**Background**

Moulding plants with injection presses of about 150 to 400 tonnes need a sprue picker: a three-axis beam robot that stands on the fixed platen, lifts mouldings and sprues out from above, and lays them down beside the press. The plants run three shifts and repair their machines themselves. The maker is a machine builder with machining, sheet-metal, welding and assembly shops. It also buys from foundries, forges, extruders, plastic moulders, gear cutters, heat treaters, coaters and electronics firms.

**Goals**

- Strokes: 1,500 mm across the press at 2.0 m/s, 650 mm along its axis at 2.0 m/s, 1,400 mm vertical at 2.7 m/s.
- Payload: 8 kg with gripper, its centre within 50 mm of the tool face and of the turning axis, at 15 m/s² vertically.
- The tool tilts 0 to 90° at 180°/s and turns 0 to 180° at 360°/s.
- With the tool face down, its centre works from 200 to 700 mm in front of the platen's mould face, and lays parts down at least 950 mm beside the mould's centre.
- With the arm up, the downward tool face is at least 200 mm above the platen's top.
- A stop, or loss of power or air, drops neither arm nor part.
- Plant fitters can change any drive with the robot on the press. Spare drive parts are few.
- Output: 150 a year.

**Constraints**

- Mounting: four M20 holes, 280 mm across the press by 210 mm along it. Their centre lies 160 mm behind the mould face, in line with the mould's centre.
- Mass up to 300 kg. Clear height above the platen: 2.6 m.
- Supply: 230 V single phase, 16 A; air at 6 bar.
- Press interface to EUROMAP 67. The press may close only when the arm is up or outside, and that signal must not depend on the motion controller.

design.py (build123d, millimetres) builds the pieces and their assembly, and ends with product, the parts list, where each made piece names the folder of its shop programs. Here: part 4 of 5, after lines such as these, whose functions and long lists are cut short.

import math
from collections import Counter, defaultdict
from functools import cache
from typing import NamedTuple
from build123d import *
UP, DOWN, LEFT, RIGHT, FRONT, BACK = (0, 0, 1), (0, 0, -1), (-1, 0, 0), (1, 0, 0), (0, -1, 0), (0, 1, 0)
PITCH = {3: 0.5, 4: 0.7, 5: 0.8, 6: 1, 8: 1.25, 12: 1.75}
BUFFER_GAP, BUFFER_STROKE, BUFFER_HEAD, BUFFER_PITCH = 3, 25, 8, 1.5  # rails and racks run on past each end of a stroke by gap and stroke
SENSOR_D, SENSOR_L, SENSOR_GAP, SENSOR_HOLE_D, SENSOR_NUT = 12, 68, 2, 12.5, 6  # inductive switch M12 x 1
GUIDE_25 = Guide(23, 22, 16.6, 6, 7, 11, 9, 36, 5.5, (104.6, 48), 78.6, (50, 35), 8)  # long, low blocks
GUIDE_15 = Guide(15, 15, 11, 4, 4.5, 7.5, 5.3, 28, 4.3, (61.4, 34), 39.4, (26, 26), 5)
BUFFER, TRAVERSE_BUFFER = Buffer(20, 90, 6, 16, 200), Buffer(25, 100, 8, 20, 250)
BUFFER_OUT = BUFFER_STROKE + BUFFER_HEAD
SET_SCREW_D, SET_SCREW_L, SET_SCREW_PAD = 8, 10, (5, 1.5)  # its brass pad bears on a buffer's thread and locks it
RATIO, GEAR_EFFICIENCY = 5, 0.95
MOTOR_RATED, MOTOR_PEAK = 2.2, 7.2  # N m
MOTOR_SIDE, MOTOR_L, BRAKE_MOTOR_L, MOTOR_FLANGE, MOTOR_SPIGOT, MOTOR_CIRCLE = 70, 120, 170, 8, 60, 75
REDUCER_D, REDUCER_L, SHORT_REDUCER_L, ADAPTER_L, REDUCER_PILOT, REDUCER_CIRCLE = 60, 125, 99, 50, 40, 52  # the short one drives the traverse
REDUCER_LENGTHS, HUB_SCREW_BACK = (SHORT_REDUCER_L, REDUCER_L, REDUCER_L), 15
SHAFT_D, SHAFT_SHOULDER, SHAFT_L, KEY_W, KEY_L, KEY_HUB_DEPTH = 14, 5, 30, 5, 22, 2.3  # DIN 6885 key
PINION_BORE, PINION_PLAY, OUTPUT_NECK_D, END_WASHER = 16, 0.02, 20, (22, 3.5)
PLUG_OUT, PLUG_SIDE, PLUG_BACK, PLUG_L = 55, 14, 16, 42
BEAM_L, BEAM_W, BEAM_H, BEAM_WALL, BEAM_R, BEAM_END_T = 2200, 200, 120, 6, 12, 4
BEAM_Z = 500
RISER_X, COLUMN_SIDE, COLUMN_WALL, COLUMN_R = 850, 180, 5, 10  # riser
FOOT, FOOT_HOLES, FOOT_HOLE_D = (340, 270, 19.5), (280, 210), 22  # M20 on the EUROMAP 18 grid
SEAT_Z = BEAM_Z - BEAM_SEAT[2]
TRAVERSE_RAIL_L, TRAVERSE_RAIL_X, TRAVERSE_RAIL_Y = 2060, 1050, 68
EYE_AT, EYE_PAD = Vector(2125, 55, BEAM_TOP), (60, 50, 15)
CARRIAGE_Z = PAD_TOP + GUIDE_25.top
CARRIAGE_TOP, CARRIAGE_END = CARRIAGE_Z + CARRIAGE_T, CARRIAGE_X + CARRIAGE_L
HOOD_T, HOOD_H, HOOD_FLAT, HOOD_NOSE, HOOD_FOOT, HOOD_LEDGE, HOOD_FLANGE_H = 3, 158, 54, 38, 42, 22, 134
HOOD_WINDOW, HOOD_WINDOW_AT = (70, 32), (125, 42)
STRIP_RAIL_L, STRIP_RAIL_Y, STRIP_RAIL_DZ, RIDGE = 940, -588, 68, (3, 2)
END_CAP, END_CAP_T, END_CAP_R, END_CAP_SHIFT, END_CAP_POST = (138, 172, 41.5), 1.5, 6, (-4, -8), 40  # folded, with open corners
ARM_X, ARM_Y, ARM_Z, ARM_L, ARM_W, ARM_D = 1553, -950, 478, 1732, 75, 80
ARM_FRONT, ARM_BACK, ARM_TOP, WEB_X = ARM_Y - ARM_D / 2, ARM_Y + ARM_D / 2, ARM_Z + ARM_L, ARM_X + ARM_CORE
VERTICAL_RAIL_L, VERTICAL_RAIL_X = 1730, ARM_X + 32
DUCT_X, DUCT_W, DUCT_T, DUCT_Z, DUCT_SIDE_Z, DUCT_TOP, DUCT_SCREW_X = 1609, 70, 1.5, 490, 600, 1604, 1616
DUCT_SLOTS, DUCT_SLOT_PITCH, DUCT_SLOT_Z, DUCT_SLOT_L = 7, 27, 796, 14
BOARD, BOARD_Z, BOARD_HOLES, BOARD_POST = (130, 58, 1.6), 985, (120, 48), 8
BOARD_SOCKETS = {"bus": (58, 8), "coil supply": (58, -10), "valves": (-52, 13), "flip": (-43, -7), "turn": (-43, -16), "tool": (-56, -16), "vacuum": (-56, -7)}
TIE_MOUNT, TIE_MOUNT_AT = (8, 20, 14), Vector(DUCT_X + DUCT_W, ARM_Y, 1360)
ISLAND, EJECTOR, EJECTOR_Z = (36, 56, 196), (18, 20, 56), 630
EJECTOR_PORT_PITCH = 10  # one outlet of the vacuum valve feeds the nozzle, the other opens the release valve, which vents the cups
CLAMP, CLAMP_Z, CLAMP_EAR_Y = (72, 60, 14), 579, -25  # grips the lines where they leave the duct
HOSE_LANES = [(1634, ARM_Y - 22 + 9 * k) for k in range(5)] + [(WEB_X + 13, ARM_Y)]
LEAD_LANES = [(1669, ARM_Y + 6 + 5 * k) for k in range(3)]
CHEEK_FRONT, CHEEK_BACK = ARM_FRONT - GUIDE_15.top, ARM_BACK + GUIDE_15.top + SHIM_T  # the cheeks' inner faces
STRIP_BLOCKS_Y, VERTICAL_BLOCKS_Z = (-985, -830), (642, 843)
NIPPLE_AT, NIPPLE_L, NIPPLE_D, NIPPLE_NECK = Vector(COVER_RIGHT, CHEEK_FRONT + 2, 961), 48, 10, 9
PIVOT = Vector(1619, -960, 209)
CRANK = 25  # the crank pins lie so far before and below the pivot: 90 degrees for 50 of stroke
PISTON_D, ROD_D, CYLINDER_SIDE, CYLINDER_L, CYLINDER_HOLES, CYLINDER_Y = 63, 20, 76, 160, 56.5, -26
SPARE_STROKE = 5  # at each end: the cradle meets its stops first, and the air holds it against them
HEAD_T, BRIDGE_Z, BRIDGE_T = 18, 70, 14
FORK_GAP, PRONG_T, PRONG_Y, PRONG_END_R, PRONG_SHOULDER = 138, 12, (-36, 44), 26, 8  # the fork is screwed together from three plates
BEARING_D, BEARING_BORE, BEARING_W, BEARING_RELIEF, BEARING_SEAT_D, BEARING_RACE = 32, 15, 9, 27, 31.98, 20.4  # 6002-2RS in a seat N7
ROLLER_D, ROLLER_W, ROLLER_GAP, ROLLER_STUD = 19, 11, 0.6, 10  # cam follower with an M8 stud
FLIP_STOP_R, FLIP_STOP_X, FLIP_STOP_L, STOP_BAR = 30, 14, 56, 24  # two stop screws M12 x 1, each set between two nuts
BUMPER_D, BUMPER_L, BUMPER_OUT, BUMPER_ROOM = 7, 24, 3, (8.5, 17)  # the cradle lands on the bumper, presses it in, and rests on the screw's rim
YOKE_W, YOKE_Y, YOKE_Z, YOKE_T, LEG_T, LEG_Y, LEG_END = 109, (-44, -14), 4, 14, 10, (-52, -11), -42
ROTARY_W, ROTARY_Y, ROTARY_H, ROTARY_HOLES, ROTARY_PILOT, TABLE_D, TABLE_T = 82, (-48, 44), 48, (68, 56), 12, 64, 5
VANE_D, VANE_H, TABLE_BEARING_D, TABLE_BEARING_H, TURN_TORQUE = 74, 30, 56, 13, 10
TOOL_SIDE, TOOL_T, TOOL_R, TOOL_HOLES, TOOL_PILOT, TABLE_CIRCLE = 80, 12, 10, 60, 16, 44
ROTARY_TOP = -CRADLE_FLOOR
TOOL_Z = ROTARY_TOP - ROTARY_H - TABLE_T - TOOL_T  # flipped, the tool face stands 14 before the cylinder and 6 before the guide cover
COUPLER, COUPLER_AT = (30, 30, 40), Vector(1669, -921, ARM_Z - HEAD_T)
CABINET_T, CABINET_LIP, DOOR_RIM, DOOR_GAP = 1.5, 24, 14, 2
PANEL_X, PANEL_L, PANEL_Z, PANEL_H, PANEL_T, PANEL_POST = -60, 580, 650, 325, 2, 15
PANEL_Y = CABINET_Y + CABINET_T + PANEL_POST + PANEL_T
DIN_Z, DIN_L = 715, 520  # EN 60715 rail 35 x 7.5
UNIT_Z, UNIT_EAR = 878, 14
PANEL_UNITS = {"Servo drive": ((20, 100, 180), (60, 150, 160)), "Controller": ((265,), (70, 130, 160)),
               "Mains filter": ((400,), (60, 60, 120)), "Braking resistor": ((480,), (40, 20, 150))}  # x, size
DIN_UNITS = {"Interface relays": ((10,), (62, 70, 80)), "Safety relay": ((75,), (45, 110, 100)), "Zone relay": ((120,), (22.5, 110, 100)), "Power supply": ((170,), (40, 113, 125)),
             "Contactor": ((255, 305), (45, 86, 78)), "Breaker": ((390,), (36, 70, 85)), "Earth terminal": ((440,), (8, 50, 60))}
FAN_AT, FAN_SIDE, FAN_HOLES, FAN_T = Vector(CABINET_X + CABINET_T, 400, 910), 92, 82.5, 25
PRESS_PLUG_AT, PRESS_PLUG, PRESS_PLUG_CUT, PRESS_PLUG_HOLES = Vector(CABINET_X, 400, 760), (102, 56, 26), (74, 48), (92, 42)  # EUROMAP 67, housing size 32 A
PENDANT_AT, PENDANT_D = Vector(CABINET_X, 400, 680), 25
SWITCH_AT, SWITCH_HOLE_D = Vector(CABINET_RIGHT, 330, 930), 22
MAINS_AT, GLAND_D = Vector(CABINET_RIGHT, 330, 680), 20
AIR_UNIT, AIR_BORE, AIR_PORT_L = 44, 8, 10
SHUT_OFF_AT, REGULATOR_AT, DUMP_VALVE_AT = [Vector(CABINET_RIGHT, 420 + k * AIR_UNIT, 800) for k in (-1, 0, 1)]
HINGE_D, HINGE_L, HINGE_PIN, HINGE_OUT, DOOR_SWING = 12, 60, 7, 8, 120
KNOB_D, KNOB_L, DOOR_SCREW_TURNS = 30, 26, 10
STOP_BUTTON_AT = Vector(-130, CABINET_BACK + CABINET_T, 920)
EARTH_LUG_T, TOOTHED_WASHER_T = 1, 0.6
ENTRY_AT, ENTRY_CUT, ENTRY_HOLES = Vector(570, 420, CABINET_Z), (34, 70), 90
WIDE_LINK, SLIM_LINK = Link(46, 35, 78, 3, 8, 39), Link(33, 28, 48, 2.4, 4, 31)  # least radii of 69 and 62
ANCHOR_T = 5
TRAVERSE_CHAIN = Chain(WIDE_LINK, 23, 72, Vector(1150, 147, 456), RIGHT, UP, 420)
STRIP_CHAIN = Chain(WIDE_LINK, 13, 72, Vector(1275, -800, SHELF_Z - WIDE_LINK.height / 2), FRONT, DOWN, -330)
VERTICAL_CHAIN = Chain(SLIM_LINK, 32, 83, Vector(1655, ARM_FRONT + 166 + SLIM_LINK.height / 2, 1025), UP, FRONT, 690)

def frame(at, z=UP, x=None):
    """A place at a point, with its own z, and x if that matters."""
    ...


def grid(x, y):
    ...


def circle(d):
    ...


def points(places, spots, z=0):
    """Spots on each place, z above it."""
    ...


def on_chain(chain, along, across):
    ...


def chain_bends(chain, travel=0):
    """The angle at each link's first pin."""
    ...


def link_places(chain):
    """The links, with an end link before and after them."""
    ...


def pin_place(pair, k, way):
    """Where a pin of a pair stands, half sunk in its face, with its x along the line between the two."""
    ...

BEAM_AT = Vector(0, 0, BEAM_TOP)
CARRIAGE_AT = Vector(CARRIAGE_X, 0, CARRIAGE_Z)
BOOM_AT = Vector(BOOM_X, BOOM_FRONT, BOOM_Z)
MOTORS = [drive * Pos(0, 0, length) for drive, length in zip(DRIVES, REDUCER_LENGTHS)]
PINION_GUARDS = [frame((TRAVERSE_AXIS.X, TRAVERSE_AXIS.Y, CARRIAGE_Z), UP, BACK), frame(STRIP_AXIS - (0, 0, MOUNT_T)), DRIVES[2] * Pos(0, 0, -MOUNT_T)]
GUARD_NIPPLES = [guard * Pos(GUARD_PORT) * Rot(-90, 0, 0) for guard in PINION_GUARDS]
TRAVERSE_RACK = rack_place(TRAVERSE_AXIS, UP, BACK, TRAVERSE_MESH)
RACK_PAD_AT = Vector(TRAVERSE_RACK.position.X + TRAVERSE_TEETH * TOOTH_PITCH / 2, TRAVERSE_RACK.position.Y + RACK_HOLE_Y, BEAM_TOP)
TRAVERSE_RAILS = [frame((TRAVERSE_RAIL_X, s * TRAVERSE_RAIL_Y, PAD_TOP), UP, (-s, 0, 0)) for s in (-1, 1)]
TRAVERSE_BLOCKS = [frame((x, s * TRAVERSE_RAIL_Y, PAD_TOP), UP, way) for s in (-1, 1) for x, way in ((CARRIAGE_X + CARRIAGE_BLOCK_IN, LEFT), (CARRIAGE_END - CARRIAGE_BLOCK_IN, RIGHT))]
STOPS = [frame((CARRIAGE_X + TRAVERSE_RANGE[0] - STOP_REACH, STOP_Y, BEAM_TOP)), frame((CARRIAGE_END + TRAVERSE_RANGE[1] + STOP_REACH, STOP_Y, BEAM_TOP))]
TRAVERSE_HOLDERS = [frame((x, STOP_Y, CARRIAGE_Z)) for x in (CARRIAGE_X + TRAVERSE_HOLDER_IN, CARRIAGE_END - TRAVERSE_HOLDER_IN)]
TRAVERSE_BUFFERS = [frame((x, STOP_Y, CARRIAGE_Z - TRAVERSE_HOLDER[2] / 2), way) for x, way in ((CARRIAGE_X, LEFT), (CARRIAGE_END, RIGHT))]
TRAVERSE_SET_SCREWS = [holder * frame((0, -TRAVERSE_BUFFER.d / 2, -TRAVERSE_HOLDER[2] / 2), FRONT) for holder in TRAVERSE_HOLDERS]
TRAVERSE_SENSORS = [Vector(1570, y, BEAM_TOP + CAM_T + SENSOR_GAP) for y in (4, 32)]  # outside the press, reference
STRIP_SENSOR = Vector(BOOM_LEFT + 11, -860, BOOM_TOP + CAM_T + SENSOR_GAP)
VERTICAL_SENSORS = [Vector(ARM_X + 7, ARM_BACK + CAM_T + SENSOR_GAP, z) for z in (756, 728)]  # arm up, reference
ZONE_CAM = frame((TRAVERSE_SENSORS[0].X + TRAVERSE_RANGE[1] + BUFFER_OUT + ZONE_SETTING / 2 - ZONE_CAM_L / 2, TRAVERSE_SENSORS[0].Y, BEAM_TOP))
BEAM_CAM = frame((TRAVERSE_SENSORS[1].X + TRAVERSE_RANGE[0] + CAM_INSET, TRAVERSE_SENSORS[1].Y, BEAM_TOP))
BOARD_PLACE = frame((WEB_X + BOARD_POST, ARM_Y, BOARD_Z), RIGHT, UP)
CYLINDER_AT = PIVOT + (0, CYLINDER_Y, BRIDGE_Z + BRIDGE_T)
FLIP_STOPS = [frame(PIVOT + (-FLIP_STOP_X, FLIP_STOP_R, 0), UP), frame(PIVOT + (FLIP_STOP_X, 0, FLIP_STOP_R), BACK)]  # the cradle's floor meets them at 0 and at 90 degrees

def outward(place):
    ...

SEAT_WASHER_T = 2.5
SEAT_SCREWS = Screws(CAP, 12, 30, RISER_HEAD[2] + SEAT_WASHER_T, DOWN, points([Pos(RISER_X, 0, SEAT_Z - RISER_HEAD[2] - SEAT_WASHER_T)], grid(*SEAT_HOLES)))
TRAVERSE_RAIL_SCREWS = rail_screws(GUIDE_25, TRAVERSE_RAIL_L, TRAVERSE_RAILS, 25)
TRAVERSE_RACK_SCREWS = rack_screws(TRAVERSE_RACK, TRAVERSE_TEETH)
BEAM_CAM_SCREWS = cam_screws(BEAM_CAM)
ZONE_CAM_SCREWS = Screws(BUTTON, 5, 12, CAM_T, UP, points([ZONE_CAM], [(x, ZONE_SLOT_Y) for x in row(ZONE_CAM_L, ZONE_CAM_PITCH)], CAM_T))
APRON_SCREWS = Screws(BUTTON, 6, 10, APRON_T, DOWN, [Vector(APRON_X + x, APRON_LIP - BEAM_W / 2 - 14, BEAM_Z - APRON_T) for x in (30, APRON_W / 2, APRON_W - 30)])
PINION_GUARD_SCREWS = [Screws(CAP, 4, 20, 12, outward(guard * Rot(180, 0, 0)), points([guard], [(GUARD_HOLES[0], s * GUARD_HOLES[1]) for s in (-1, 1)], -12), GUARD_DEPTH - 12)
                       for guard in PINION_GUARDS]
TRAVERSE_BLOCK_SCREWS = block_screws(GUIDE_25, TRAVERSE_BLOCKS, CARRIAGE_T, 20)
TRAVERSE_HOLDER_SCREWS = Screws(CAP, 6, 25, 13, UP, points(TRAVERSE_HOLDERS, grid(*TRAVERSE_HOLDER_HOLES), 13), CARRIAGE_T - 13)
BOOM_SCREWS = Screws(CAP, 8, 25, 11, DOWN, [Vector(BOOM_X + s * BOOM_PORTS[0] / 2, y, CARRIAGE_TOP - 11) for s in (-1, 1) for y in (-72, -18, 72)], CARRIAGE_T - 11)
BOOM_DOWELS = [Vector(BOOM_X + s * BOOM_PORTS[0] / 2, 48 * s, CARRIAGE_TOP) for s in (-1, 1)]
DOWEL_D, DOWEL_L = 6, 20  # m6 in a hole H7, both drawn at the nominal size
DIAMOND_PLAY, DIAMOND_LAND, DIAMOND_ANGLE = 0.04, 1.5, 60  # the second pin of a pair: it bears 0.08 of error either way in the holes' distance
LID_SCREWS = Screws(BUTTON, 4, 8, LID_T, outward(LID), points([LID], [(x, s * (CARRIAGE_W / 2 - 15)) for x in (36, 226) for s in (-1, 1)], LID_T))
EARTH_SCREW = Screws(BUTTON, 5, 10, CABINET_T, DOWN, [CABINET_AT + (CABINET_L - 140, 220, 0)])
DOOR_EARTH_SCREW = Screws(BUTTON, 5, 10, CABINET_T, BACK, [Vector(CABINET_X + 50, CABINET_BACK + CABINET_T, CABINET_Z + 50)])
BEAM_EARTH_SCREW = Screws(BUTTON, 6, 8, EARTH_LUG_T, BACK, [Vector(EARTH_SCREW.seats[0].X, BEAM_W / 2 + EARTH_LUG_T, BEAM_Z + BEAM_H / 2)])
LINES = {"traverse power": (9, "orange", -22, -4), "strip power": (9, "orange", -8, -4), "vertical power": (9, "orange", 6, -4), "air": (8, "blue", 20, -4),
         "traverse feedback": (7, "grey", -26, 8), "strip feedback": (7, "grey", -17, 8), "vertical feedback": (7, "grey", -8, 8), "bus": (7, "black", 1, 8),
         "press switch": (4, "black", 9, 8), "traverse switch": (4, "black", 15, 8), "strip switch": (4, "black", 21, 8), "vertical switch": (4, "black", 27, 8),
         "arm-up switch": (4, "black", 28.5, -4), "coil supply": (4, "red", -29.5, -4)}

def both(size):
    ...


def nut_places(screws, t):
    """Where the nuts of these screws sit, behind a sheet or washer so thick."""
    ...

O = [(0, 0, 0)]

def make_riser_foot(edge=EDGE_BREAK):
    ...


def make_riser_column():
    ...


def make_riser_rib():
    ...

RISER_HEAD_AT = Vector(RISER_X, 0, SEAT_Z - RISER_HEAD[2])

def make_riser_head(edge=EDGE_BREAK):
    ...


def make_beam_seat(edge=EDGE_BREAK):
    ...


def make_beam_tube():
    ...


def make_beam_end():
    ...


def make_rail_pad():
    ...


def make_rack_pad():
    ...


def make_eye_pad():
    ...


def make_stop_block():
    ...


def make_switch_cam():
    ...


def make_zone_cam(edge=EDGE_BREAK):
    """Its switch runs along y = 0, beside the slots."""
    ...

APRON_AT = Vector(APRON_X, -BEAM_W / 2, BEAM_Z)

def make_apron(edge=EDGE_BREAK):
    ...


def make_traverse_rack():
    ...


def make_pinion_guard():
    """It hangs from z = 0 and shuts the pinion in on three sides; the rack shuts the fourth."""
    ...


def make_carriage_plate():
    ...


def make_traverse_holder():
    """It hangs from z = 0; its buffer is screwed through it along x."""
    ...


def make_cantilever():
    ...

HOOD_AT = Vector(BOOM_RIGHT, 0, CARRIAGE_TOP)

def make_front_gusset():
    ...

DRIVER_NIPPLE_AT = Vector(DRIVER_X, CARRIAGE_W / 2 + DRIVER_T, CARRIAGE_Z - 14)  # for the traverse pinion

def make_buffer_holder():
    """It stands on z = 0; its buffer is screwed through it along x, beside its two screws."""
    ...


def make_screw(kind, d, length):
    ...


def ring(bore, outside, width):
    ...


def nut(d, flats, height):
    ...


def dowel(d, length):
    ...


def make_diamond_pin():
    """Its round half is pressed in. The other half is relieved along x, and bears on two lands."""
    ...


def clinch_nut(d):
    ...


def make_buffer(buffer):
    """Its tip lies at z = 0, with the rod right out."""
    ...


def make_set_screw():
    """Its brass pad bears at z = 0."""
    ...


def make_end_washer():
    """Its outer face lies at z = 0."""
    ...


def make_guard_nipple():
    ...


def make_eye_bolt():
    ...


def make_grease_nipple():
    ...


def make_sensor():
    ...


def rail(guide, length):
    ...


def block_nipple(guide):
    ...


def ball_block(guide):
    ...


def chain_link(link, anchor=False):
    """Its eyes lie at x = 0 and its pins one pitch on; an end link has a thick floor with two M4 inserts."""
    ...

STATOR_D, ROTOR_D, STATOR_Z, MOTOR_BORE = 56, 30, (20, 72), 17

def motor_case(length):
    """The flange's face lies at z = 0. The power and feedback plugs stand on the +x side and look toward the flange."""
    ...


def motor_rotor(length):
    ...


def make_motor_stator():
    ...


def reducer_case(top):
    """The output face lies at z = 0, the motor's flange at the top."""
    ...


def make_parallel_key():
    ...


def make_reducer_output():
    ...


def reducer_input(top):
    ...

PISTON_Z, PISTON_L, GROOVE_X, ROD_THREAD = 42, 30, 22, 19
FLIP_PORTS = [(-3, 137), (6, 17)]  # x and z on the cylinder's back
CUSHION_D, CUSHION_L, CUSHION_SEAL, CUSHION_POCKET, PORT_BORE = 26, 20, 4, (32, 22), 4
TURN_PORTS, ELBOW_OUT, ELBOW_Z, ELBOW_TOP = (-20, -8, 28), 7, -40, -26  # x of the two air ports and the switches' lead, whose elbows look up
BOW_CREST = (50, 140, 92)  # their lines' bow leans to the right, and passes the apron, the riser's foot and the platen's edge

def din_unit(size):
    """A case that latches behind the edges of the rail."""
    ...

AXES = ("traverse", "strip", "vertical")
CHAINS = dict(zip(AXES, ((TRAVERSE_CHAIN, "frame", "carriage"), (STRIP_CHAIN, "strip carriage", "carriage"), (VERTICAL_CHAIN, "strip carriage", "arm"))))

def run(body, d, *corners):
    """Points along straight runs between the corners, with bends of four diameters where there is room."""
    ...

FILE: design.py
def in_chain(axis, a, b, sense=1):
    """A lane through every link of a chain."""
    chain, first, last = CHAINS[axis]
    bodies = [first, *[f"{axis} link {k + 1}" for k in range(chain.links)], last]
    return [[body, tuple((place * Pos(chain.link.pitch / 2, a, b)).position), tuple(place.x_axis.direction * sense)] for body, place in zip(bodies, LINK_PLACES[axis])][::sense]


LINK_PLACES = {axis: link_places(chain) for axis, (chain, _, _) in CHAINS.items()}


def cable(d, colour, *stretches):
    return {"d": d, "finish": f"{colour} rubber", "through": [spot for stretch in stretches for spot in stretch]}


def terminal(name, k=0, dx=0, dz=0):
    """A point on the front of a unit in the cabinet."""
    (xs, size), z = (PANEL_UNITS[name], UNIT_Z) if name in PANEL_UNITS else (DIN_UNITS[name], DIN_Z)
    return Vector(xs[k] + dx, PANEL_Y + size[1], z + dz)


def motor_plug(k, side, length):
    return (MOTORS[k] * Pos(PLUG_OUT, side * PLUG_SIDE, length - PLUG_BACK + 10 - PLUG_L)).position


SAFE_SOURCES = {"press switch": terminal("Zone relay", 0, 6, -32), "arm-up switch": terminal("Zone relay", 0, 6, -24), "coil supply": terminal("Safety relay", 0, 18, 2)}


def from_cabinet(name):
    """A line from its source through the traverse chain; also the point where it leaves the chain."""
    d, _, a, b = LINES[name]
    start, axis = TRAVERSE_CHAIN.start + (0, a, b), name.split()[0]
    down = ENTRY_AT + (b, a, 0)
    if name == "air":
        port = DUMP_VALVE_AT + (AIR_UNIT / 2, AIR_UNIT / 2 + AIR_PORT_L, 0)
        first = [port, port + (0, 45, 0), (port.X, port.Y + 45, start.Z), (700, down.Y, start.Z)]
    else:
        k = AXES.index(axis) if axis in AXES else 0
        source = (terminal("Servo drive", k, 12, -68 + 12 * k) if name.endswith("power") else terminal("Servo drive", k, 12, -28 + 10 * k) if name.endswith("feedback")
                  else SAFE_SOURCES.get(name, terminal("Controller", 0, 20, 5 + 2 * a)))
        lane = max(down.Y, source.Y + 3.5 * d)
        first = [source, (source.X, lane, source.Z), (down.X, down.Y, source.Z), (down.X, down.Y, start.Z)]
    way = run("frame", d, *first, (760 + a / 2, down.Y, start.Z), (990 + a / 2, start.Y, start.Z), start - (WIDE_LINK.pitch + 20, 0, 0))
    return way + in_chain("traverse", a, b), on_chain(TRAVERSE_CHAIN, TRAVERSE_CHAIN.end - WIDE_LINK.pitch - 10, 2 * TRAVERSE_CHAIN.radius - b) + (0, a, 0)


def to_hood(name, out, window, *rest):
    """A line that ends on the main carriage: up behind it, and in through the rear gusset's window."""
    d, colour = LINES[name][:2]
    way, at = from_cabinet(name)
    x, z = HOOD_AT.X + HOOD_WINDOW_AT[0] + window[0], HOOD_AT.Z + HOOD_WINDOW_AT[1] + window[1]
    return cable(d, colour, way, run("carriage", d, at, (out, at.Y, at.Z), (out, 165, z), (x, 165, z), (x, Vector(rest[0]).Y, z), *rest))


def to_strip(name, *rest, onward=()):
    """A line that goes on through the strip chain and turns back over the strip motor's plate."""
    d, colour, a, b = LINES[name]
    way, at = from_cabinet(name)
    start = on_chain(STRIP_CHAIN, STRIP_CHAIN.end, 2 * STRIP_CHAIN.radius + b) + (-a, 0, 0)
    out = STRIP_CHAIN.start + (-a, WIDE_LINK.pitch + 6, b)
    return cable(d, colour, way, run("carriage", d, at, (1470, at.Y, at.Z), (1370, at.Y, start.Z), (start.X, at.Y, start.Z), start + (0, WIDE_LINK.pitch + 20, 0)),
                 in_chain("strip", a, -b, -1), run("strip carriage", d, out, (out.X, -700 - b, out.Z), (out.X, -700 - b, 916 - b), (out.X, Vector(rest[0]).Y, 916 - b), *rest), *onward)


def servo_lines():
    lines = []
    for kind, side, dz in (("power", 1, 6), ("feedback", -1, -6)):
        plug = motor_plug(0, side, MOTOR_L)
        lines.append(to_hood(f"traverse {kind}", 1465 + 2 * dz, (0, dz), plug))
        plug = motor_plug(1, side, MOTOR_L)
        lines.append(to_strip(f"strip {kind}", plug - (0, 0, 80), plug))
        plug, y = motor_plug(2, side, BRAKE_MOTOR_L), -838 + dz
        lines.append(to_strip(f"vertical {kind}", (1380, y, 932), (1492, y, 932), (1492, y, plug.Z), (1400, plug.Y, plug.Z), plug))
    for name, sensor, dx in zip(("press switch", "traverse switch"), TRAVERSE_SENSORS, (14, 22)):
        lines.append(to_hood(name, 1430 + dx, (dx, 0), (sensor.X, sensor.Y, HOOD_AT.Z + HOOD_WINDOW_AT[1]), sensor + (0, 0, SENSOR_L)))
    top = STRIP_SENSOR + (0, 0, SENSOR_L)
    lines.append(to_strip("strip switch", (1290, top.Y, 950), (top.X, top.Y, 950), top))
    for name, sensor, y, z in zip(("arm-up switch", "vertical switch"), VERTICAL_SENSORS, (-853, -859), (945, 952)):
        back, out = sensor + (0, SENSOR_L, 0), 26 + (z - 945)
        lines.append(to_strip(name, (1380, y, z), (1520, y, z), (back.X - 14, back.Y + out, 860), back + (0, out, 0), back))
    return lines


def arm_lines():
    start, out_z = VERTICAL_CHAIN.start, VERTICAL_CHAIN.start.Z + VERTICAL_CHAIN.end - SLIM_LINK.pitch - 10
    out_y, island_top, island_low = start.Y - 2 * VERTICAL_CHAIN.radius + 1, DUCT_SLOT_Z + ISLAND[2] / 2, DUCT_SLOT_Z - ISLAND[2] / 2
    sockets = dict(zip(BOARD_SOCKETS, points([BOARD_PLACE], BOARD_SOCKETS.values(), BOARD[2])))
    bus, coils, valves, tie = sockets["bus"], sockets["coil supply"], sockets["valves"], TIE_MOUNT_AT - (TIE_MOUNT[0] + DUCT_T + 4, 0, 0)
    lines = []
    for name, d, a, y, z, end in (("bus", 7, 7, -809, 938, [tie - (0, 4, 0), (1648, bus.Y, 1200), (1648, bus.Y, bus.Z), bus]),
                                  ("coil supply", 4, 14, -815, 950, [tie + (0, 4, 0), (1640, coils.Y, 1200), (1640, coils.Y, coils.Z), coils]),
                                  ("air", 8, -7, -820, 922, [(1664, -972, 1000), (1628, -972, island_top + 40), (1628, -972, island_top)])):
        x = start.X - a
        lines.append(to_strip(name, (1380, y, z), (x, start.Y - 1, z), (x, start.Y - 1, start.Z - SLIM_LINK.pitch - 4),
                              onward=(in_chain("vertical", a, 1), run("arm", d, (x, out_y, out_z), (x, out_y, 1500), *end))))
    lines.append(cable(5, "grey", run("arm", 5, valves, (1634, valves.Y, valves.Z), (1634, valves.Y, island_top))))

    def below(d, first, *rest):  # through the clamp, out under the duct's side, and down behind the wrist
        return run("arm", d, *first, (first[-1][0], first[-1][1], CLAMP_Z - 27), *rest)

    def to_lane(socket, x, y):
        return [socket, (x, socket.Y, socket.Z), (x, y, island_top - 30)]

    def slack(x):  # a free bow behind the fork, about 315 long; the way to the flipped cradle takes 300
        elbow = PIVOT + (x, ROTARY_Y[1] + ELBOW_OUT, ELBOW_TOP)
        return [["arm", tuple(PIVOT + (x, 64, 200)), DOWN], ["arm", tuple(PIVOT + BOW_CREST + (x, 0, 0)), DOWN],
                ["cradle", tuple(elbow + (0, 0, 10)), DOWN], ["cradle", tuple(elbow), DOWN]]

    outlets = [[(x, y, island_low)] for x, y in HOSE_LANES]
    for first, colour, (x, z) in zip(outlets, ("red", "black"), FLIP_PORTS):
        port = CYLINDER_AT + (x, CYLINDER_SIDE / 2 + 6, z)
        lines.append(cable(6, colour, below(6, first, (1640, -920, 530), (port.X + 8, -902, 495), (port.X, -902, port.Z), port)))
    for first, x in zip(outlets[2:], TURN_PORTS[:2]):
        lines.append(cable(6, "black", below(6, first, (1644 + x / 2, -896, 500), (1644 + x / 2, -896, 460)), slack(x)))
    ejector = Vector(*HOSE_LANES[5], EJECTOR_Z)
    for y in both(EJECTOR_PORT_PITCH):  # suck and release
        lines.append(cable(6, "black", run("arm", 6, (ejector.X, ARM_Y + y, island_low), ejector + (0, y, EJECTOR[2] / 2))))
    for first, x in ((outlets[4], -7), ([tuple(ejector - (0, 0, EJECTOR[2] / 2))], 7)):
        port = COUPLER_AT + (x, COUPLER[1] / 2, -28)
        lines.append(cable(6, "black", below(6, first, (1645, -922, 535), (port.X, -882, 490), (port.X, -882, port.Z), port)))
    groove = CYLINDER_AT + (GROOVE_X, CYLINDER_SIDE / 2, PISTON_Z + PISTON_L / 2 + CRANK)
    ends = {"flip": [(groove.X, -925, 490), (groove.X, -925, groove.Z + 25), groove], "turn": [(1650, -888, 495), (1650, -888, 460)],
            "tool": [(COUPLER_AT.X, -890, 500), (COUPLER_AT.X, -890, COUPLER_AT.Z - 12), COUPLER_AT + (0, COUPLER[1] / 2, -12)]}
    for (x, y), (name, end) in zip(LEAD_LANES, ends.items()):  # each lead has its own plug on the board
        lines.append(cable(4, "grey", below(4, to_lane(sockets[name], x, y), *end), *([slack(TURN_PORTS[2])] if name == "turn" else [])))
    lines.append(cable(4, "grey", run("arm", 4, *to_lane(sockets["vacuum"], 1669, ARM_Y + 1), (1669, ARM_Y + 1, EJECTOR_Z), (WEB_X + EJECTOR[0], ARM_Y + 1, EJECTOR_Z))))
    return lines


def grease_tubes():
    nipple, top = NIPPLE_AT - (NIPPLE_NECK, 0, 0), VERTICAL_BLOCKS_Z[1] + GUIDE_15.block[0] / 2 + block_nipple(GUIDE_15)
    inlet, port, over = DRIVER_NIPPLE_AT - (0, NIPPLE_NECK, 0), (GUARD_NIPPLES[0] * Pos(0, 0, 10.5)).position, CARRIAGE_Z - 6
    return [cable(2.5, "white", run("strip carriage", 2.5, nipple, (VERTICAL_RAIL_X, nipple.Y, nipple.Z), (VERTICAL_RAIL_X, CHEEK_FRONT + 5, top))),
            cable(2.5, "white", run("carriage", 2.5, inlet, (inlet.X, 90, inlet.Z), (port.X - 20, 90, over), (port.X - 20, port.Y, over), port))]


def cabinet_wires():
    def wire(d, colour, a, b, y):  # from front to front
        return cable(d, colour, run("frame", d, a, (a.X, y, a.Z), (b.X, y, b.Z), b))

    def lead(d, colour, first, b, y):  # from a fitting in the wall to a front
        return cable(d, colour, run("frame", d, *first, (b.X, y, b.Z), b))

    def from_door(colour, at, *rest):  # with a hanging loop that lets the door swing
        return cable(4, colour, [["door", tuple(at), FRONT], ["door", tuple(at - (0, 8, 0)), FRONT]], run("frame", 4, *rest))

    switch, button = SWITCH_AT - (58, 0, 0), STOP_BUTTON_AT - (0, 48, 0)
    plug, pendant, fan = PRESS_PLUG_AT + (12, 0, 0), PENDANT_AT + (18, 0, 0), FAN_AT + (FAN_T, 0, -44)
    earth, stud = EARTH_SCREW.seats[0] + (0, 0, CABINET_T + 4), BEAM_EARTH_SCREW.seats[0] + (0, 3, 0)
    door, relay = DOOR_EARTH_SCREW.seats[0] - (0, CABINET_T + 4, 0), terminal("Safety relay", 0, -16, 14)
    coil, hole, dump = DUMP_VALVE_AT + (AIR_UNIT - 7, 0, AIR_UNIT), ENTRY_AT + (LINES["air"][3], LINES["air"][2], 0), terminal("Safety relay", 0, 18, -30)
    return [
        cable(10, "black", run("frame", 10, MAINS_AT + (60, 0, 0), MAINS_AT - (48, 0, 0), SWITCH_AT - (48, 0, SWITCH_HOLE_D / 2))),
        lead(7, "black", [switch, switch - (40, 0, 0), (switch.X - 40, 345, 770)], terminal("Breaker", 0, -8, 20), 345),
        wire(7, "black", terminal("Breaker", 0, 8, 20), terminal("Mains filter", 0, 12, -45), 360),
        wire(7, "black", terminal("Mains filter", 0, 0, -45), terminal("Contactor", 1, 14, 18), 372),
        wire(7, "black", terminal("Contactor", 1, 0, 18), terminal("Contactor", 0, 8, 18), 345),  # the two contactors lie in series
        wire(5, "black", terminal("Breaker", 0, 0, -20), terminal("Power supply", 0, 8, -30), 365),
        *[wire(6, "black", terminal("Contactor", 0, -16 + 7 * k, 18), terminal("Servo drive", k, -6, -60), 472 - 7 * k) for k in range(3)],
        *[wire(4, "grey", terminal("Controller", 0, -8, 70 - 8 * k), terminal("Servo drive", k, 0, 70 - 8 * k), 480 - 6 * k) for k in range(3)],
        *[wire(5, "red", terminal("Servo drive", k, 24, 74), terminal("Servo drive", k + 1, 12, 74), 400) for k in range(2)],  # the common DC link
        wire(5, "red", terminal("Braking resistor", 0, 6, 66), terminal("Servo drive", 2, 24, 74), 488),
        wire(4, "blue", terminal("Power supply", 0, 8, 30), terminal("Controller", 0, 0, -60), 378),
        wire(4, "blue", terminal("Power supply", 0, -8, 20), terminal("Safety relay", 0, 16, 20), 360),
        wire(4, "blue", terminal("Power supply", 0, -8, 8), terminal("Zone relay", 0, 4, 8), 354),
        # into the safety relay: the stop button; the pendant's stop, enabling switch and reset; the press's stop and guard gates
        from_door("grey", button, (button.X, 420, 900), (button.X, 420, 790), (button.X + 70, 420, 790), (button.X + 70, 420, 860), (relay.X - 30, 420, 860), (relay.X, 420, relay.Z), relay),
        lead(6, "red", [pendant + (0, -5, 0), pendant + (60, -5, 0)], terminal("Safety relay", 0, -14, -28), 395),
        lead(6, "red", [plug + (0, -20, 0), plug + (90, -20, 0)], terminal("Safety relay", 0, -14, -2), 380),
        # out of it: safe torque off of all three drives, both contactors with their mirror contacts, the controller's stop input, the dump valve
        *[wire(4, "red", terminal("Safety relay", 0, -14 + 8 * k, 30), terminal("Servo drive", k, 0, -74), 392 + 6 * k) for k in range(3)],
        *[wire(4, "red", terminal("Safety relay", 0, 12, -10 - 8 * k), terminal("Contactor", k, 0, -10 - 8 * k), 375 + 6 * k) for k in range(2)],
        wire(4, "red", terminal("Safety relay", 0, 14, 30), terminal("Controller", 0, -12, -70), 412),
        lead(4, "red", [coil, coil + (30, 0, 0), (coil.X + 30, hole.Y, 560), (hole.X, hole.Y, 560), (hole.X, hole.Y, dump.Z)], dump, hole.Y),
        # the zone relay's contacts tell the press that the mould area is free; the controller only reads them
        lead(6, "red", [plug + (0, 20, 0), plug + (90, 20, 0)], terminal("Zone relay", 0, -4, 24), 420),
        wire(4, "grey", terminal("Zone relay", 0, 5, 31), terminal("Controller", 0, -12, -50), 426),
        wire(8, "grey", terminal("Interface relays", 0, 16, 15), terminal("Controller", 0, 8, -40), 482),
        lead(10, "grey", [plug, plug + (90, 0, 0)], terminal("Interface relays", 0, -12, 10), 400),
        lead(6, "grey", [pendant + (0, 4, 0), pendant + (60, 4, 0), (240, 468, pendant.Z)], terminal("Controller", 0, 22, -70), 468),
        *[lead(2, colour, [fan + (0, s, 0), fan + (40, s, 0), (-60, 420 + s, 700 + s)], terminal("Power supply", 0, -8 - s, -10 + s), 420 + s) for colour, s in (("red", -3), ("blue", 3))],
        cable(4, "green", run("frame", 4, MAINS_AT - (10, -3, 0), MAINS_AT - (60, -3, 0), earth + (0, 0, 58), earth)),
        lead(4, "green", [earth + (-3, 0, 0), earth + (-3, 0, 60)], terminal("Earth terminal", 0, 0, -12), 385),
        wire(4, "green", terminal("Earth terminal", 0, 0, 12), terminal("Mains filter", 0, 20, -55), 385),
        from_door("green", door, (door.X, 460, door.Z + 20), (door.X, 460, door.Z + 80), (door.X + 50, 460, door.Z + 80), (door.X + 50, 460, earth.Z + 8), (earth.X - 40, 460, earth.Z + 8), earth + (0, 3, 0)),
        cable(4, "green", run("frame", 4, EARTH_SCREW.seats[0] - (0, 0, 3), (earth.X, earth.Y, stud.Z), stud)),
    ]


# ================================================================ bill of materials
STEEL, SHEET, PLATE, PROFILE = "mild steel S235", "steel DC01", "aluminium 6061-T6", "aluminium 6063-T6"
WHITE, BLACK, BRIGHT = "#eceef0 paint", "#26272a paint", "anodised aluminium"
BLACK_ANODISED = "#45474c anodised"
MADE = [
    (STEEL, WHITE, "Riser foot, Riser column, Riser rib, Riser head, Beam seat, Beam tube, Beam end, Rail pad, Rack pad, Eye pad, Stop block, Cabinet arm"),
    (STEEL, "blackened steel", "Switch cam, Zone cam, Guide shim"),
    ("structural steel S355", "blackened steel", "Top stop"),
    (SHEET, WHITE, "Apron, Tail plate, End cap, Cabinet body, Cabinet left end, Cabinet right end, Cabinet door"),
    (SHEET, BLACK, "Traverse tray, Front gusset, Rear gusset, Hood lid, Chain driver, Strip tray, Cable guard, Duct collar"),
    (SHEET, "#dcdee2 paint", "Guide cover"),
    ("structural steel S355", "#a9aaa6 paint", "Chain hanger"),
    (SHEET, "#7f9dc0 paint", "Chain shield"),
    ("galvanised steel DX51D", "zinc steel", "Mounting panel, Roof brace"),
    ("aluminium 5052-H32", BRIGHT, "Duct"),
    ("steel C45", "steel", "Traverse rack, Strip rack, Vertical rack"),
    ("steel C45", "blackened steel", "Crosshead"),
    ("alloy steel 42CrMo4", "steel", "Pinion, Trunnion"),
    ("alloy steel 42CrMo4", "blackened steel", "Yoke leg"),
    (PROFILE, "#dfe0de paint", "Cantilever"),
    (PROFILE, BRIGHT, "Arm profile"),
    (PLATE, BRIGHT, "Carriage plate, Vertical motor plate, Wrist head, Wrist post, Fork bridge, Left prong, Right prong, Cradle, Stop bar, Drive flange, Buffer block, Traverse holder"),
    (PLATE, BLACK_ANODISED, "End plate, Side plate, Front cheek, Rear cheek, Buffer holder, Strip motor plate, Pinion guard, Tool plate"),
    ("FR4", "green", "Valve board"),
]


def threads(d, spots, way, depth, male=False, pitch=None):
    return [{"male": male, "d": d, "pitch": pitch or PITCH[d], "from": tuple(Vector(spot)), "to": tuple(Vector(spot) + Vector(way) * depth)} for spot in spots]


def bought(name, material, finish, grams, *tapped):
    entry = {"bought": name, "material": material, "finish": finish, "grams": grams}
    return entry | {"threads": [thread for group in tapped for thread in group]} if tapped else entry

def guide_set(axis, guide, length, grams_a_metre, block_grams):
    name = f"profile rail {guide.width} wide, {length} long, and carriages {guide.block[0]} long with grease nipples"
    return {f"{axis} rail": bought(name, "bearing steel", "ground steel", round(grams_a_metre * length / 1000)),
            f"{axis} block": bought(name, "bearing steel", "ground steel", block_grams, threads(guide.screw, points([Location()], grid(*guide.holes), guide.top), DOWN, guide.deep))}


def chain_set(kind, link, grams):
    name = f"energy chain {link.height} x {link.width}, pitch {link.pitch}, with end links and their tie combs"
    return {f"{kind} link": bought(name, "PA6-GF30", "black plastic", grams),
            f"{kind} end link": bought(name, "PA6-GF30", "black plastic", grams + 8, threads(4, [(link.pitch / 2, s * link.width / 4, -link.height / 2) for s in (-1, 1)], UP, ANCHOR_T))}


def buffer_entry(buffer, grams):
    name = f"hydraulic buffer M{buffer.d} x {BUFFER_PITCH}, stroke {BUFFER_STROKE}, {buffer.joules} J in an emergency stop"
    return bought(name, "steel", "blackened steel", grams, threads(buffer.d, [(0, 0, -BUFFER_OUT)], DOWN, buffer.body, True, BUFFER_PITCH))


def bought_pieces():
    motor = f"servo motor 230 V 1.1 kW, {MOTOR_RATED} N m, {MOTOR_PEAK} N m peak, 6000 rpm, flange 70, with resolver"
    braked = motor + " and 24 V spring brake 4.5 N m"
    cylinder = f"air cylinder {PISTON_D} x {2 * (CRANK + SPARE_STROKE)}, double-acting, with adjustable end cushioning {CUSHION_L} long, flow restrictors, pilot check valves and two reed switches"
    stop = f"stop screw M12 x 1 with a steel rim and a polyurethane bumper, stroke {BUMPER_OUT}, 200 N"
    rotary = f"rotary vane actuator, 180 degrees, {TURN_TORQUE} N m at 6 bar, table on a crossed-roller bearing for 40 N m, with damped stops, pilot check valves and two switches"
    follower = f"cam follower {ROLLER_D} x {ROLLER_W}, stud M8, sealed and greased for life"
    hinge = f"weld-on hinge {HINGE_D} x {HINGE_L}, with a stop at {DOOR_SWING} degrees"
    air_threads = threads(4, [(0, s * 12, 0) for s in (-1, 1)], RIGHT, 9)
    switch_thread = threads(SENSOR_D, O, UP, SENSOR_L - 8, True, 1)
    here = [Location()]
    units = {}
    for prefix, top, case, sun in (("Reducer", REDUCER_L, 900, 170), ("Short reducer", SHORT_REDUCER_L, 770, 150)):
        name = f"planetary gearbox 60, {RATIO}:1, 40 N m, keyed shaft {PINION_BORE} h7 on taper roller bearings for 3200 N radial, {top} long with its motor adapter"
        units |= {f"{prefix} case": bought(name, "steel", "#2c2c30 paint", case, threads(5, points(here, circle(REDUCER_CIRCLE)), UP, 12), threads(5, points(here, circle(MOTOR_CIRCLE), top), DOWN, 12)),
                  f"{prefix} output": bought(name, "steel", "steel", 380, threads(5, [(0, 0, -SHAFT_SHOULDER - SHAFT_L)], UP, 12.5)),
                  f"{prefix} input": bought(name, "steel", "steel", sun, threads(4, [(12, -0.75, top - HUB_SCREW_BACK)], FRONT, 12))}
    for prefix, name, case, rotor in (("Motor", motor, 700, 450), ("Brake motor", braked, 900, 520)):
        units |= {f"{prefix} case": bought(name, "aluminium", "#303034 paint", case), f"{prefix} rotor": bought(name, "steel", "steel", rotor),
                  f"{prefix} stator": bought(name, "electrical steel", "copper", 780), f"{prefix} resolver": bought(name, "electrical steel", "steel", 120)}
    return {
        **guide_set("Traverse", GUIDE_25, TRAVERSE_RAIL_L, 3210, 570), **guide_set("Strip", GUIDE_15, STRIP_RAIL_L, 1450, 180), **guide_set("Vertical", GUIDE_15, VERTICAL_RAIL_L, 1450, 180),
        **chain_set("Wide", WIDE_LINK, 42), **chain_set("Slim", SLIM_LINK, 15), **units,
        "Brake": bought(braked, "steel", "blackened steel", 380),
        "Parallel key": bought(f"parallel key DIN6885 A 5 x 5 x {KEY_L}", "steel C45", "steel", 4),
        "Large washer": bought(f"countersunk shaft-end washer {END_WASHER[0]} x {END_WASHER[1]} for M5", "steel", "blackened steel", 9),
        "Toothed washer": bought("toothed lock washer DIN6798 M5", "spring steel", "zinc steel", 0.3),
        "Earth lug": bought("ring terminal M6 for the earth wire", "copper", "tin", 0.7),
        "Washer M12": {"bought": "ISO7089 M12"}, "Sensor nut": {"bought": "ISO4035 M12x1"}, "Stop nut": {"bought": "ISO4035 M12x1"}, "Earth nut": {"bought": "ISO4032 M5"}, "Nipple nut": {"bought": "ISO4035 M10x1"},
        "Dowel": {"bought": f"ISO2338 {DOWEL_D}x{DOWEL_L}"}, "Clinch nut M4": {"bought": "CLINCH M4"}, "Clinch nut M5": {"bought": "CLINCH M5"},
        "Diamond pin": bought(f"diamond dowel pin, hardened and ground, shank {DOWEL_D} r6 x {DOWEL_L // 2}, head {DOWEL_D - DIAMOND_PLAY:g} x {DOWEL_L // 2}", "bearing steel", "ground steel", 4),
        "Bearing inner ring": {"bought": "BEARING 6002"}, "Bearing outer ring": {"bought": "BEARING 6002"},
        "Buffer": buffer_entry(BUFFER, 180), "Traverse buffer": buffer_entry(TRAVERSE_BUFFER, 310),
        "Set screw": bought(f"set screw M{SET_SCREW_D} x {SET_SCREW_L} with a brass pad", "steel", "blackened steel", 3, threads(SET_SCREW_D, [(0, 0, SET_SCREW_L)], DOWN, SET_SCREW_L - SET_SCREW_PAD[1], True)),
        "Flip stop": bought(stop, "steel", "blackened steel", 35, threads(SENSOR_D, O, UP, FLIP_STOP_L, True, 1)),
        **{name: bought(stop, "rubber PU", "black rubber", 1) for name in ("Stop bumper", "Squeezed bumper")},  # the same bumper, free and under the cradle
        "Crank pin": bought(follower, "bearing steel", "ground steel", 13, threads(8, O, DOWN, ROLLER_STUD, True)), "Crank roller": bought(follower, "bearing steel", "ground steel", 14),
        "Guard nipple": bought("grease nipple DIN71412 A M6", "steel", "zinc steel", 3, threads(6, O, DOWN, 5.5, True)),
        "Tie mount": bought("cable tie mount with an M4 insert, and its tie", "PA6", "black plastic", 4, threads(4, O, LEFT, TIE_MOUNT[0])),
        "Lower hinge half": bought(hinge, STEEL, WHITE, 40), "Upper hinge half": bought(hinge, STEEL, WHITE, 22),
        "Door knob": bought(f"mushroom knob {KNOB_D}, with an M5 insert", "PA6", "black plastic", 14, threads(5, O, UP, 12)),
        "Eye bolt": bought("eye bolt DIN580 M12, 340 kg", "steel", "zinc steel", 180, threads(12, O, DOWN, 20.5, True)),
        "Grease nipple": bought("bulkhead grease nipple M10 x 1, with extension and tube end", "steel", "zinc steel", 40, threads(NIPPLE_D, O, DOWN, NIPPLE_NECK, True, 1)),
        "Grommet": bought("oval rubber grommet for a slot 70 x 32 in 3 mm sheet", "rubber NBR", "black rubber", 5),
        "Line clamp": bought("split strain relief block, six hoses and three leads", "PA6", "black plastic", 60),
        "Proximity switch": bought("inductive proximity switch M12, 24 V PNP, 4 mm", "brass", "nickel", 30, switch_thread),
        "Safety switch": bought("inductive safety switch M12, 24 V, two self-tested outputs, PL d", "stainless steel", "steel", 40, switch_thread),
        "Cap post": bought(f"hexagon standoff M4 x {END_CAP_POST}, male and female", "steel", "zinc steel", 12, threads(4, O, DOWN, 8, True), threads(4, [(0, 0, END_CAP_POST)], DOWN, 10)),
        "Board post": bought(f"hexagon standoff M3 x {BOARD_POST}, male and female", "brass", "nickel", 2, threads(3, O, DOWN, 6, True), threads(3, [(0, 0, BOARD_POST)], DOWN, 6)),
        "Panel post": bought(f"hexagon standoff M5 x {PANEL_POST}", "steel", "zinc steel", 5, threads(5, O, UP, PANEL_POST)),
        "Flip cylinder": bought(cylinder, "aluminium", BRIGHT, 1250, threads(8, points(here, grid(CYLINDER_HOLES, CYLINDER_HOLES)), UP, 17)),
        "Flip piston": bought(cylinder, "stainless steel", "chrome", 450, threads(8, [(0, 0, YOKE_Z + YOKE_T - BRIDGE_Z - BRIDGE_T)], UP, ROD_THREAD)),
        "Reed switch": bought(cylinder, "PA6", "black plastic", 5), "Cushion needle": bought(cylinder, "brass", "nickel", 3),
        "Rotary unit": bought(rotary, "aluminium", "#dcdccb paint", 850, threads(6, points(here, grid(*ROTARY_HOLES), ROTARY_TOP), DOWN, 12)),
        "Rotary table": bought(rotary, "steel", "steel", 450, threads(5, points(here, circle(TABLE_CIRCLE), TOOL_Z + TOOL_T), UP, 12)),
        "Valve island": bought("valve island, four bistable 5/2 valves with two coils 24 V 1 W each, a non-return valve for the grip, and a pressure switch", "aluminium", "grey plastic", 950),
        "Vacuum ejector": bought("vacuum ejector with non-return valve, air-piloted release valve of 2.5 bore, and vacuum switch 24 V", "acetal", "black plastic", 60),
        "Tool coupler": bought("tool coupler, two air ports 6 mm and a socket M8", "PA6", "black plastic", 55, threads(4, [(s * 8, 0, 0) for s in (-1, 1)], DOWN, 10)),
        "Shut-off valve": bought("lockable shut-off valve 3/2 G1/4, venting", "aluminium", "grey paint", 190, air_threads, threads(13.16, [(AIR_UNIT / 2, -AIR_UNIT / 2 - AIR_PORT_L, 0)], BACK, 12, pitch=1.337)),
        "Air regulator": bought("filter regulator G1/4 with gauge, 10 bar", "aluminium", "grey paint", 380, air_threads),
        "Dump valve": bought("soft-start and dump valve 3/2 G1/4, 24 V 2 W, vents without current", "aluminium", "grey paint", 330, air_threads),
        "Servo drive": bought("servo drive 230 V, 6 A, 18 A peak, with resolver input, DC link terminals, braking chopper, brake output, safe torque off, adjustable overspeed trip, and a relay that shorts the motor without power", "aluminium", "dark grey plastic", 1100),
        "Controller": bought("robot controller 24 V, three axes, RS-485, with inputs and outputs", "steel", "grey paint", 900),
        "Mains filter": bought("mains filter 250 V 16 A", "steel", "zinc steel", 450),
        "Braking resistor": bought("braking resistor 50 ohm 100 W, with thermal cut-out", "aluminium", "aluminium", 260),
        "DIN rail": bought(f"top-hat rail EN 60715 35 x 7.5, {DIN_L} long", "steel", "zinc steel", 170),
        "Interface relays": bought("relay block 24 V, eight contacts, with rail clip", "PA6", "green plastic", 220),
        "Safety relay": bought("safety relay 24 V, four two-channel inputs, monitored reset, instant and delayed outputs, with rail clip", "PA6", "yellow plastic", 380),
        "Zone relay": bought("safety relay 24 V, two two-channel inputs, with rail clip", "PA6", "yellow plastic", 190),
        "Power supply": bought("power supply 230 V to 24 V 5 A, with rail clip", "aluminium", "aluminium", 600),
        "Contactor": bought("contactor 18 A, coil 24 V, with mirror contact and rail clip", "PA6", "grey plastic", 350),
        "Breaker": bought("circuit breaker two-pole C16, with rail clip", "PA6", "white plastic", 230),
        "Earth terminal": bought("earth terminal 4 mm2, bonded to the rail by its clip", "PA6", "green plastic", 25),
        "Fan": bought("axial fan 92 x 92 x 25, 24 V 3 W", "PBT", "black plastic", 95, threads(4, [(0, y, z) for y, z in grid(FAN_HOLES, FAN_HOLES)], RIGHT, 10)),
        "Press plug": bought("panel connector 50 poles, housing size 32 A, EUROMAP 67", "aluminium", "grey paint", 260, threads(4, [(0, y, z) for y, z in grid(*PRESS_PLUG_HOLES)], LEFT, 9)),
        "Pendant socket": bought("panel socket M25, 17 poles", "brass", "nickel", 60, threads(PENDANT_D, O, DOWN, 18, True, 1.5)),
        "Mains gland": bought("cable gland M20", "PA6", "grey plastic", 12, threads(GLAND_D, O, DOWN, 10, True, 1.5)),
        "Main switch": bought("main switch two-pole 25 A, lockable, for a 22 mm hole", "PA6", "red plastic", 140, threads(SWITCH_HOLE_D, O, DOWN, 58, True, 1.5)),
        "Stop button": bought("emergency stop button 22 mm, two NC contacts", "PA6", "red plastic", 70, threads(SWITCH_HOLE_D, O, DOWN, 48, True, 1.5)),
        **{f"Lock nut M{d}": bought(f"lock nut M{d} x 1.5", "brass", "nickel", 8, threads(d, O, UP, 4, pitch=1.5)) for d in (GLAND_D, SWITCH_HOLE_D, PENDANT_D)},
        "Cable entry": bought("split cable entry with strain relief, fourteen cables", "PA6", "black plastic", 70, threads(4, [(0, s * ENTRY_HOLES / 2, 0) for s in (-1, 1)], UP, 10)),
    }


# ================================================================ assembly
# What is built aside: what it goes into, and its moves from its place outward.
KITS = {"riser": (None, (UP, 50)), "beam": (None, (UP, 150)), "cabinet": (None, (UP, 100)), "carriage": (None, (UP, 120)), "side plate": (None, (RIGHT, 60)),
        "traverse drive": ("drive flange", (UP, 80)), "drive flange": (None, (UP, 220)), "front gusset": (None, (FRONT, 60)), "rear gusset": (None, (BACK, 60)),
        "strip drive": ("strip motor plate", (UP, 80)), "strip motor plate": (None, (UP, 120)), "guide cover": (None, (RIGHT, 24), (FRONT, 60)),
        "vertical drive": ("vertical motor plate", (LEFT, 80)), "vertical motor plate": (None, (FRONT, 300)), "arm": (None, (RIGHT, 150)),
        "cradle": ("wrist", (DOWN, 100)), "left prong": ("wrist", (LEFT, 40)), "right prong": ("wrist", (RIGHT, 40)), "wrist": (None, (DOWN, 60)),
        "panel": ("cabinet", (BACK, 350)), "door": (None, (BACK, 80)), "stop bar": ("wrist", (BACK, 60)), "chain driver": (None, (BACK, 40)), "duct": (None, (RIGHT, 80)),
        "rear cheek": ("side plate", (RIGHT, 40)), "crosshead": ("wrist", (DOWN, 40))}
COUNT, BODIES, STEPS, JOINS, SCREWS_USED = Counter(), defaultdict(list), [], [], {}


def put(kit, body, name, piece, places, way=None, travel=40, join=(), **step):
    """The copies of one step. It notes their names, body and joins; without a way they come with the step before."""
    places = [place if isinstance(place, Location) else Pos(place) for place in places]
    names = [f"{name}-{COUNT[name] + k + 1}" for k in range(len(places))]
    COUNT[name] += len(places)
    BODIES[body] += names
    JOINS.extend([copy, other, join[0]] for copy in names for other in join[1:])
    if way or step:
        STEPS.append((kit, {"put": names, **({"from": way, "travel": travel} if way else {}), **step}))
    else:
        STEPS[-1][1]["put"] += names
    return [place * piece for place in places]


def screw(kit, body, *sets):
    # Screws on what moves, and the screws of the traverse rails and rack, go in with medium thread locker; the joins leave it out
    copies = []
    for screws in sets:
        SCREWS_USED[screws.name] = {"bought": f"{screws.kind} M{screws.d}x{screws.length}", "finish": "zinc steel"}
        copies += put(kit, body, screws.name, make_screw(*screws[:3]), screws.places, screws.way, screws.length + screws.sink + 2)
    return copies


def each(kit, body, name, piece, places, ways, travel=40, join=()):
    """Copies that each come their own way."""
    return [copy for place, way in zip(places, ways) for copy in put(kit, body, name, piece, [place], way, travel, join)]


def clinched(kit, body, sheet, t, *sets, only=slice(None)):
    """The clinch nuts of these screws, pressed into a sheet so thick."""
    return [copy for screws in sets for place in nut_places(screws, t)[only]
            for copy in put(kit, body, f"Clinch nut M{screws.d}", clinch_nut(screws.d), [place], outward(place), 10, ("press", sheet))]


def links(axis, name, piece):
    return [copy for k, place in enumerate(LINK_PLACES[axis][1:-1]) for copy in put(None, f"{axis} link {k + 1}", name, piece, [place], in_place="opened")]


def order():
    lists = defaultdict(list)
    for k, (kit, step) in enumerate(STEPS):
        lists[kit].append(step)
        open_kits = set()
        for later, _ in STEPS[k + 1:]:
            while later:
                open_kits.add(later)
                later = KITS[later][0]
        while kit and kit not in open_kits:
            into, *moves = KITS[kit]
            way_in = {"path": [tuple(Vector(way) * travel) for way, travel in moves]} if moves[1:] else dict(zip(("from", "travel"), moves[0]))
            lists[None].append({"group": kit, "steps": lists[kit]})
            lists[into].append({"put": [f"@{kit}"], **way_in})
            kit = into
    return lists[None]


# The cycle: seconds, and the axes at their end. It takes a part from the mould, below and in front of the riser, and lays it down beyond the press.
CYCLE = [(0.9, {"traverse": -740, "strip": 250, "vertical": 80, "flip": 90}), (0.9, {"vertical": -1000}), (0.3, {"strip": 120}), (0.5, {"strip": 480}),
         (0.9, {"vertical": 80}), (1.0, {"traverse": 300, "turn": 180}), (0.8, {"vertical": -700, "strip": 200, "flip": 0}),
         (0.8, {"vertical": 0, "strip": 0, "turn": 0}), (0.4, {"traverse": 0})]
TICK = 0.1


def show():
    """The cycle in short steps."""
    at, steps, drawn = dict.fromkeys((*AXES, "flip", "turn"), 0), [], {axis: chain_bends(chain) for axis, (chain, _, _) in CHAINS.items()}
    for seconds, goal in CYCLE:
        ticks = round(seconds / TICK)
        for k in range(1, ticks + 1):
            pose = at | {axis: at[axis] + (end - at[axis]) * (1 - math.cos(math.pi * k / ticks)) / 2 for axis, end in goal.items()}
            for axis, (chain, _, _) in CHAINS.items():
                pose |= {f"{axis} link {n + 1}": bend - drawn[axis][n] for n, bend in enumerate(chain_bends(chain, pose[axis])[:-1])}
            steps.append({"move": {name: round(value, 3) for name, value in pose.items()}, "seconds": TICK, "steady": True})
        at.update(goal)
    return steps


def chain_joints(axis):
    """One hinge for each link, from the anchor on; its range is what the link's stops allow."""
    chain, first, _ = CHAINS[axis]
    pin = tuple(Vector(chain.way).cross(Vector(chain.side)))
    return [{"name": f"{axis} link {k + 1}", "type": "hinge", "on": f"{axis} link {k}" if k else first, "moves": f"{axis} link {k + 1}", "at": tuple(place.position), "axis": pin,
             "range": [-bend - 1, chain.link.bend - bend], "limp": True} for k, (place, bend) in enumerate(zip(LINK_PLACES[axis][1:], chain_bends(chain)))]


if __name__ == "__main__":
    F, C, S, A = "frame", "carriage", "strip carriage", "arm"
    case, output, sun, key, washer = reducer_case(REDUCER_L), make_reducer_output(), reducer_input(REDUCER_L), make_parallel_key(), make_end_washer()
    motor, rotor, stator, resolver = motor_case(MOTOR_L), motor_rotor(MOTOR_L), make_motor_stator(), ring(MOTOR_BORE + 1, STATOR_D, 16)
    cam, buffer, sensor, sensor_nut, pin, diamond = make_switch_cam(), make_buffer(BUFFER), make_sensor(), nut(SENSOR_D, 18, SENSOR_NUT), dowel(DOWEL_D, DOWEL_L), make_diamond_pin()
    holder, set_screw, guard_nipple, nipple, nipple_nut = make_buffer_holder(), make_set_screw(), make_guard_nipple(), make_grease_nipple(), nut(NIPPLE_D, 16, 5)
    small_block, guard, inner, outer = ball_block(GUIDE_15), make_pinion_guard(), ring(BEARING_BORE, BEARING_RACE, BEARING_W), ring(BEARING_RACE + 0.1, BEARING_D, BEARING_W)
    wide, wide_end, slim, slim_end = chain_link(WIDE_LINK), chain_link(WIDE_LINK, True), chain_link(SLIM_LINK), chain_link(SLIM_LINK, True)
    sides, lock_nut, toothed, earth_nut = (LEFT, RIGHT), nut(SWITCH_HOLE_D, 27, 4), ring(5.3, 10, TOOTHED_WASHER_T), nut(5, 8, 4.7)
    bearings = [frame(PIVOT + Vector(way) * FORK_GAP / 2, way) for way in sides]
    stop_nuts = [stop * Pos(0, 0, FLIP_STOP_R + s * STOP_BAR / 2) * Rot(90 - 90 * s, 0, 0) for stop in FLIP_STOPS for s in (-1, 1)]
    din = {name: (din_unit(size), [(x, PANEL_Y, DIN_Z) for x in xs]) for name, (xs, size) in DIN_UNITS.items()}

    assembly = Compound(children=[
        # The riser and the beam are MIG welded, then machined and painted.
        *put("riser", F, "Riser foot", make_riser_foot(), [(RISER_X, 0, 0)], UP),  # Riser foot
        *put("riser", F, "Riser column", make_riser_column(), [(RISER_X, 0, FOOT[2])], UP, join=("weld", "Riser foot-1")),  # Riser column
        *put("riser", F, "Riser head", make_riser_head(), [RISER_HEAD_AT], UP, join=("weld", "Riser column-1")),  # Riser head
        *each("riser", F, "Riser rib", make_riser_rib(), [frame(RISER_HEAD_AT + Vector(way) * COLUMN_SIDE / 2, UP, way) for way in sides], sides, 90, ("weld", "Riser column-1", "Riser head-1")),  # Riser rib
        *put("beam", F, "Beam tube", make_beam_tube(), [BEAM_AT], UP),  # Beam tube
        *put("beam", F, "Rack pad", make_rack_pad(), [RACK_PAD_AT], UP, join=("weld", "Beam tube-1")),  # Rack pad
        *put("beam", F, "Rail pad", make_rail_pad(), TRAVERSE_RAILS, UP, join=("weld", "Beam tube-1")),  # Rail pad
        *put("beam", F, "Eye pad", make_eye_pad(), [EYE_AT], UP, join=("weld", "Beam tube-1")),  # Eye pad
        *put("beam", F, "Stop block", make_stop_block(), STOPS, UP, join=("weld", "Beam tube-1")),  # Stop block
        *put("beam", F, "Beam seat", make_beam_seat(), [(RISER_X, 0, SEAT_Z)], DOWN, join=("weld", "Beam tube-1")),  # Beam seat
        *each("beam", F, "Beam end", make_beam_end(), [(x, 0, BEAM_Z + BEAM_H / 2) for x in (0, BEAM_L - BEAM_END_T)], sides, 40, ("weld", "Beam tube-1")),  # Beam end
        *each(None, F, "Washer M12", ring(13, 24, SEAT_WASHER_T), SEAT_SCREWS.seats, [DOWN] * 4),  # Washer M12
        *screw(None, F, *[SEAT_SCREWS._replace(seats=[spot]) for spot in SEAT_SCREWS.seats]),  # Cap screw M12x30
        *put(None, F, "Eye bolt", make_eye_bolt(), [EYE_AT + (0, 0, EYE_PAD[2])], UP),  # Eye bolt
        *put(None, F, "Apron", make_apron(), [APRON_AT], DOWN),  # Apron
        *screw(None, F, APRON_SCREWS),  # Button screw M6x10
        *put(None, F, "Traverse rail", rail(GUIDE_25, TRAVERSE_RAIL_L), TRAVERSE_RAILS, UP),  # Traverse rail
        *screw(None, F, TRAVERSE_RAIL_SCREWS),  # Cap screw M6x25
        *put(None, F, "Traverse rack", make_traverse_rack(), [TRAVERSE_RACK], UP),  # Traverse rack
        *screw(None, F, TRAVERSE_RACK_SCREWS),  # Cap screw M5x25
        *put(None, C, "Traverse block", ball_block(GUIDE_25), TRAVERSE_BLOCKS, LEFT, 1750),  # Traverse block
        *put(None, F, "Switch cam", cam, [BEAM_CAM], UP),  # Switch cam
        *put(None, F, "Zone cam", make_zone_cam(), [ZONE_CAM], UP),  # Zone cam
        *screw(None, F, BEAM_CAM_SCREWS),  # Countersunk screw M4x12
        *screw(None, F, ZONE_CAM_SCREWS),  # Button screw M5x12

        # The main carriage, with the traverse drive and the cantilever.
        *put("carriage", C, "Carriage plate", make_carriage_plate(), [CARRIAGE_AT], UP),  # Carriage plate
        *put("carriage", C, "Safety switch", sensor, TRAVERSE_SENSORS[:1], UP, 60),  # Safety switch
        *put("carriage", C, "Proximity switch", sensor, TRAVERSE_SENSORS[1:], UP, 60),  # Proximity switch
        *each("carriage", C, "Sensor nut", sensor_nut, [frame((spot.X, spot.Y, z), way) for spot in TRAVERSE_SENSORS for z, way in ((CARRIAGE_Z, DOWN), (CARRIAGE_TOP, UP))], (DOWN, UP) * 2),  # Sensor nut
        *put("carriage", C, "Pinion guard", guard, PINION_GUARDS[:1], DOWN),  # Pinion guard
        *screw("carriage", C, PINION_GUARD_SCREWS[0]),  # Cap screw M4x20
        *put("carriage", C, "Guard nipple", guard_nipple, GUARD_NIPPLES[:1], LEFT, 15),  # Guard nipple
        *put("carriage", C, "Traverse holder", make_traverse_holder(), TRAVERSE_HOLDERS, DOWN),  # Traverse holder
        *screw("carriage", C, TRAVERSE_HOLDER_SCREWS),  # Cap screw M6x25
        *each("carriage", C, "Traverse buffer", make_buffer(TRAVERSE_BUFFER), TRAVERSE_BUFFERS, sides, 140),  # Traverse buffer
        *put("carriage", C, "Set screw", set_screw, TRAVERSE_SET_SCREWS, FRONT, 15),  # Set screw
        *put("carriage", C, "Dowel", pin, [pin_place(BOOM_DOWELS, 0, UP)], UP, join=("press", "Carriage plate-1")),  # Dowel
        *put("carriage", C, "Diamond pin", diamond, [pin_place(BOOM_DOWELS, 1, UP)], UP, join=("press", "Carriage plate-1")),  # Diamond pin
        *put("carriage", C, "Cantilever", make_cantilever(), [BOOM_AT], UP, 300),  # Cantilever
        *screw("carriage", C, BOOM_SCREWS),  # Cap screw M8x25
        *screw(None, C, TRAVERSE_BLOCK_SCREWS),  # Cap screw M6x20
        *put("front gusset", C, "Front gusset", make_front_gusset(), [HOOD_AT], UP),  # Front gusset
        *clinched("front gusset", C, "Front gusset-1", HOOD_T, LID_SCREWS, only=slice(0, 4, 2)),  # Clinch nut M4
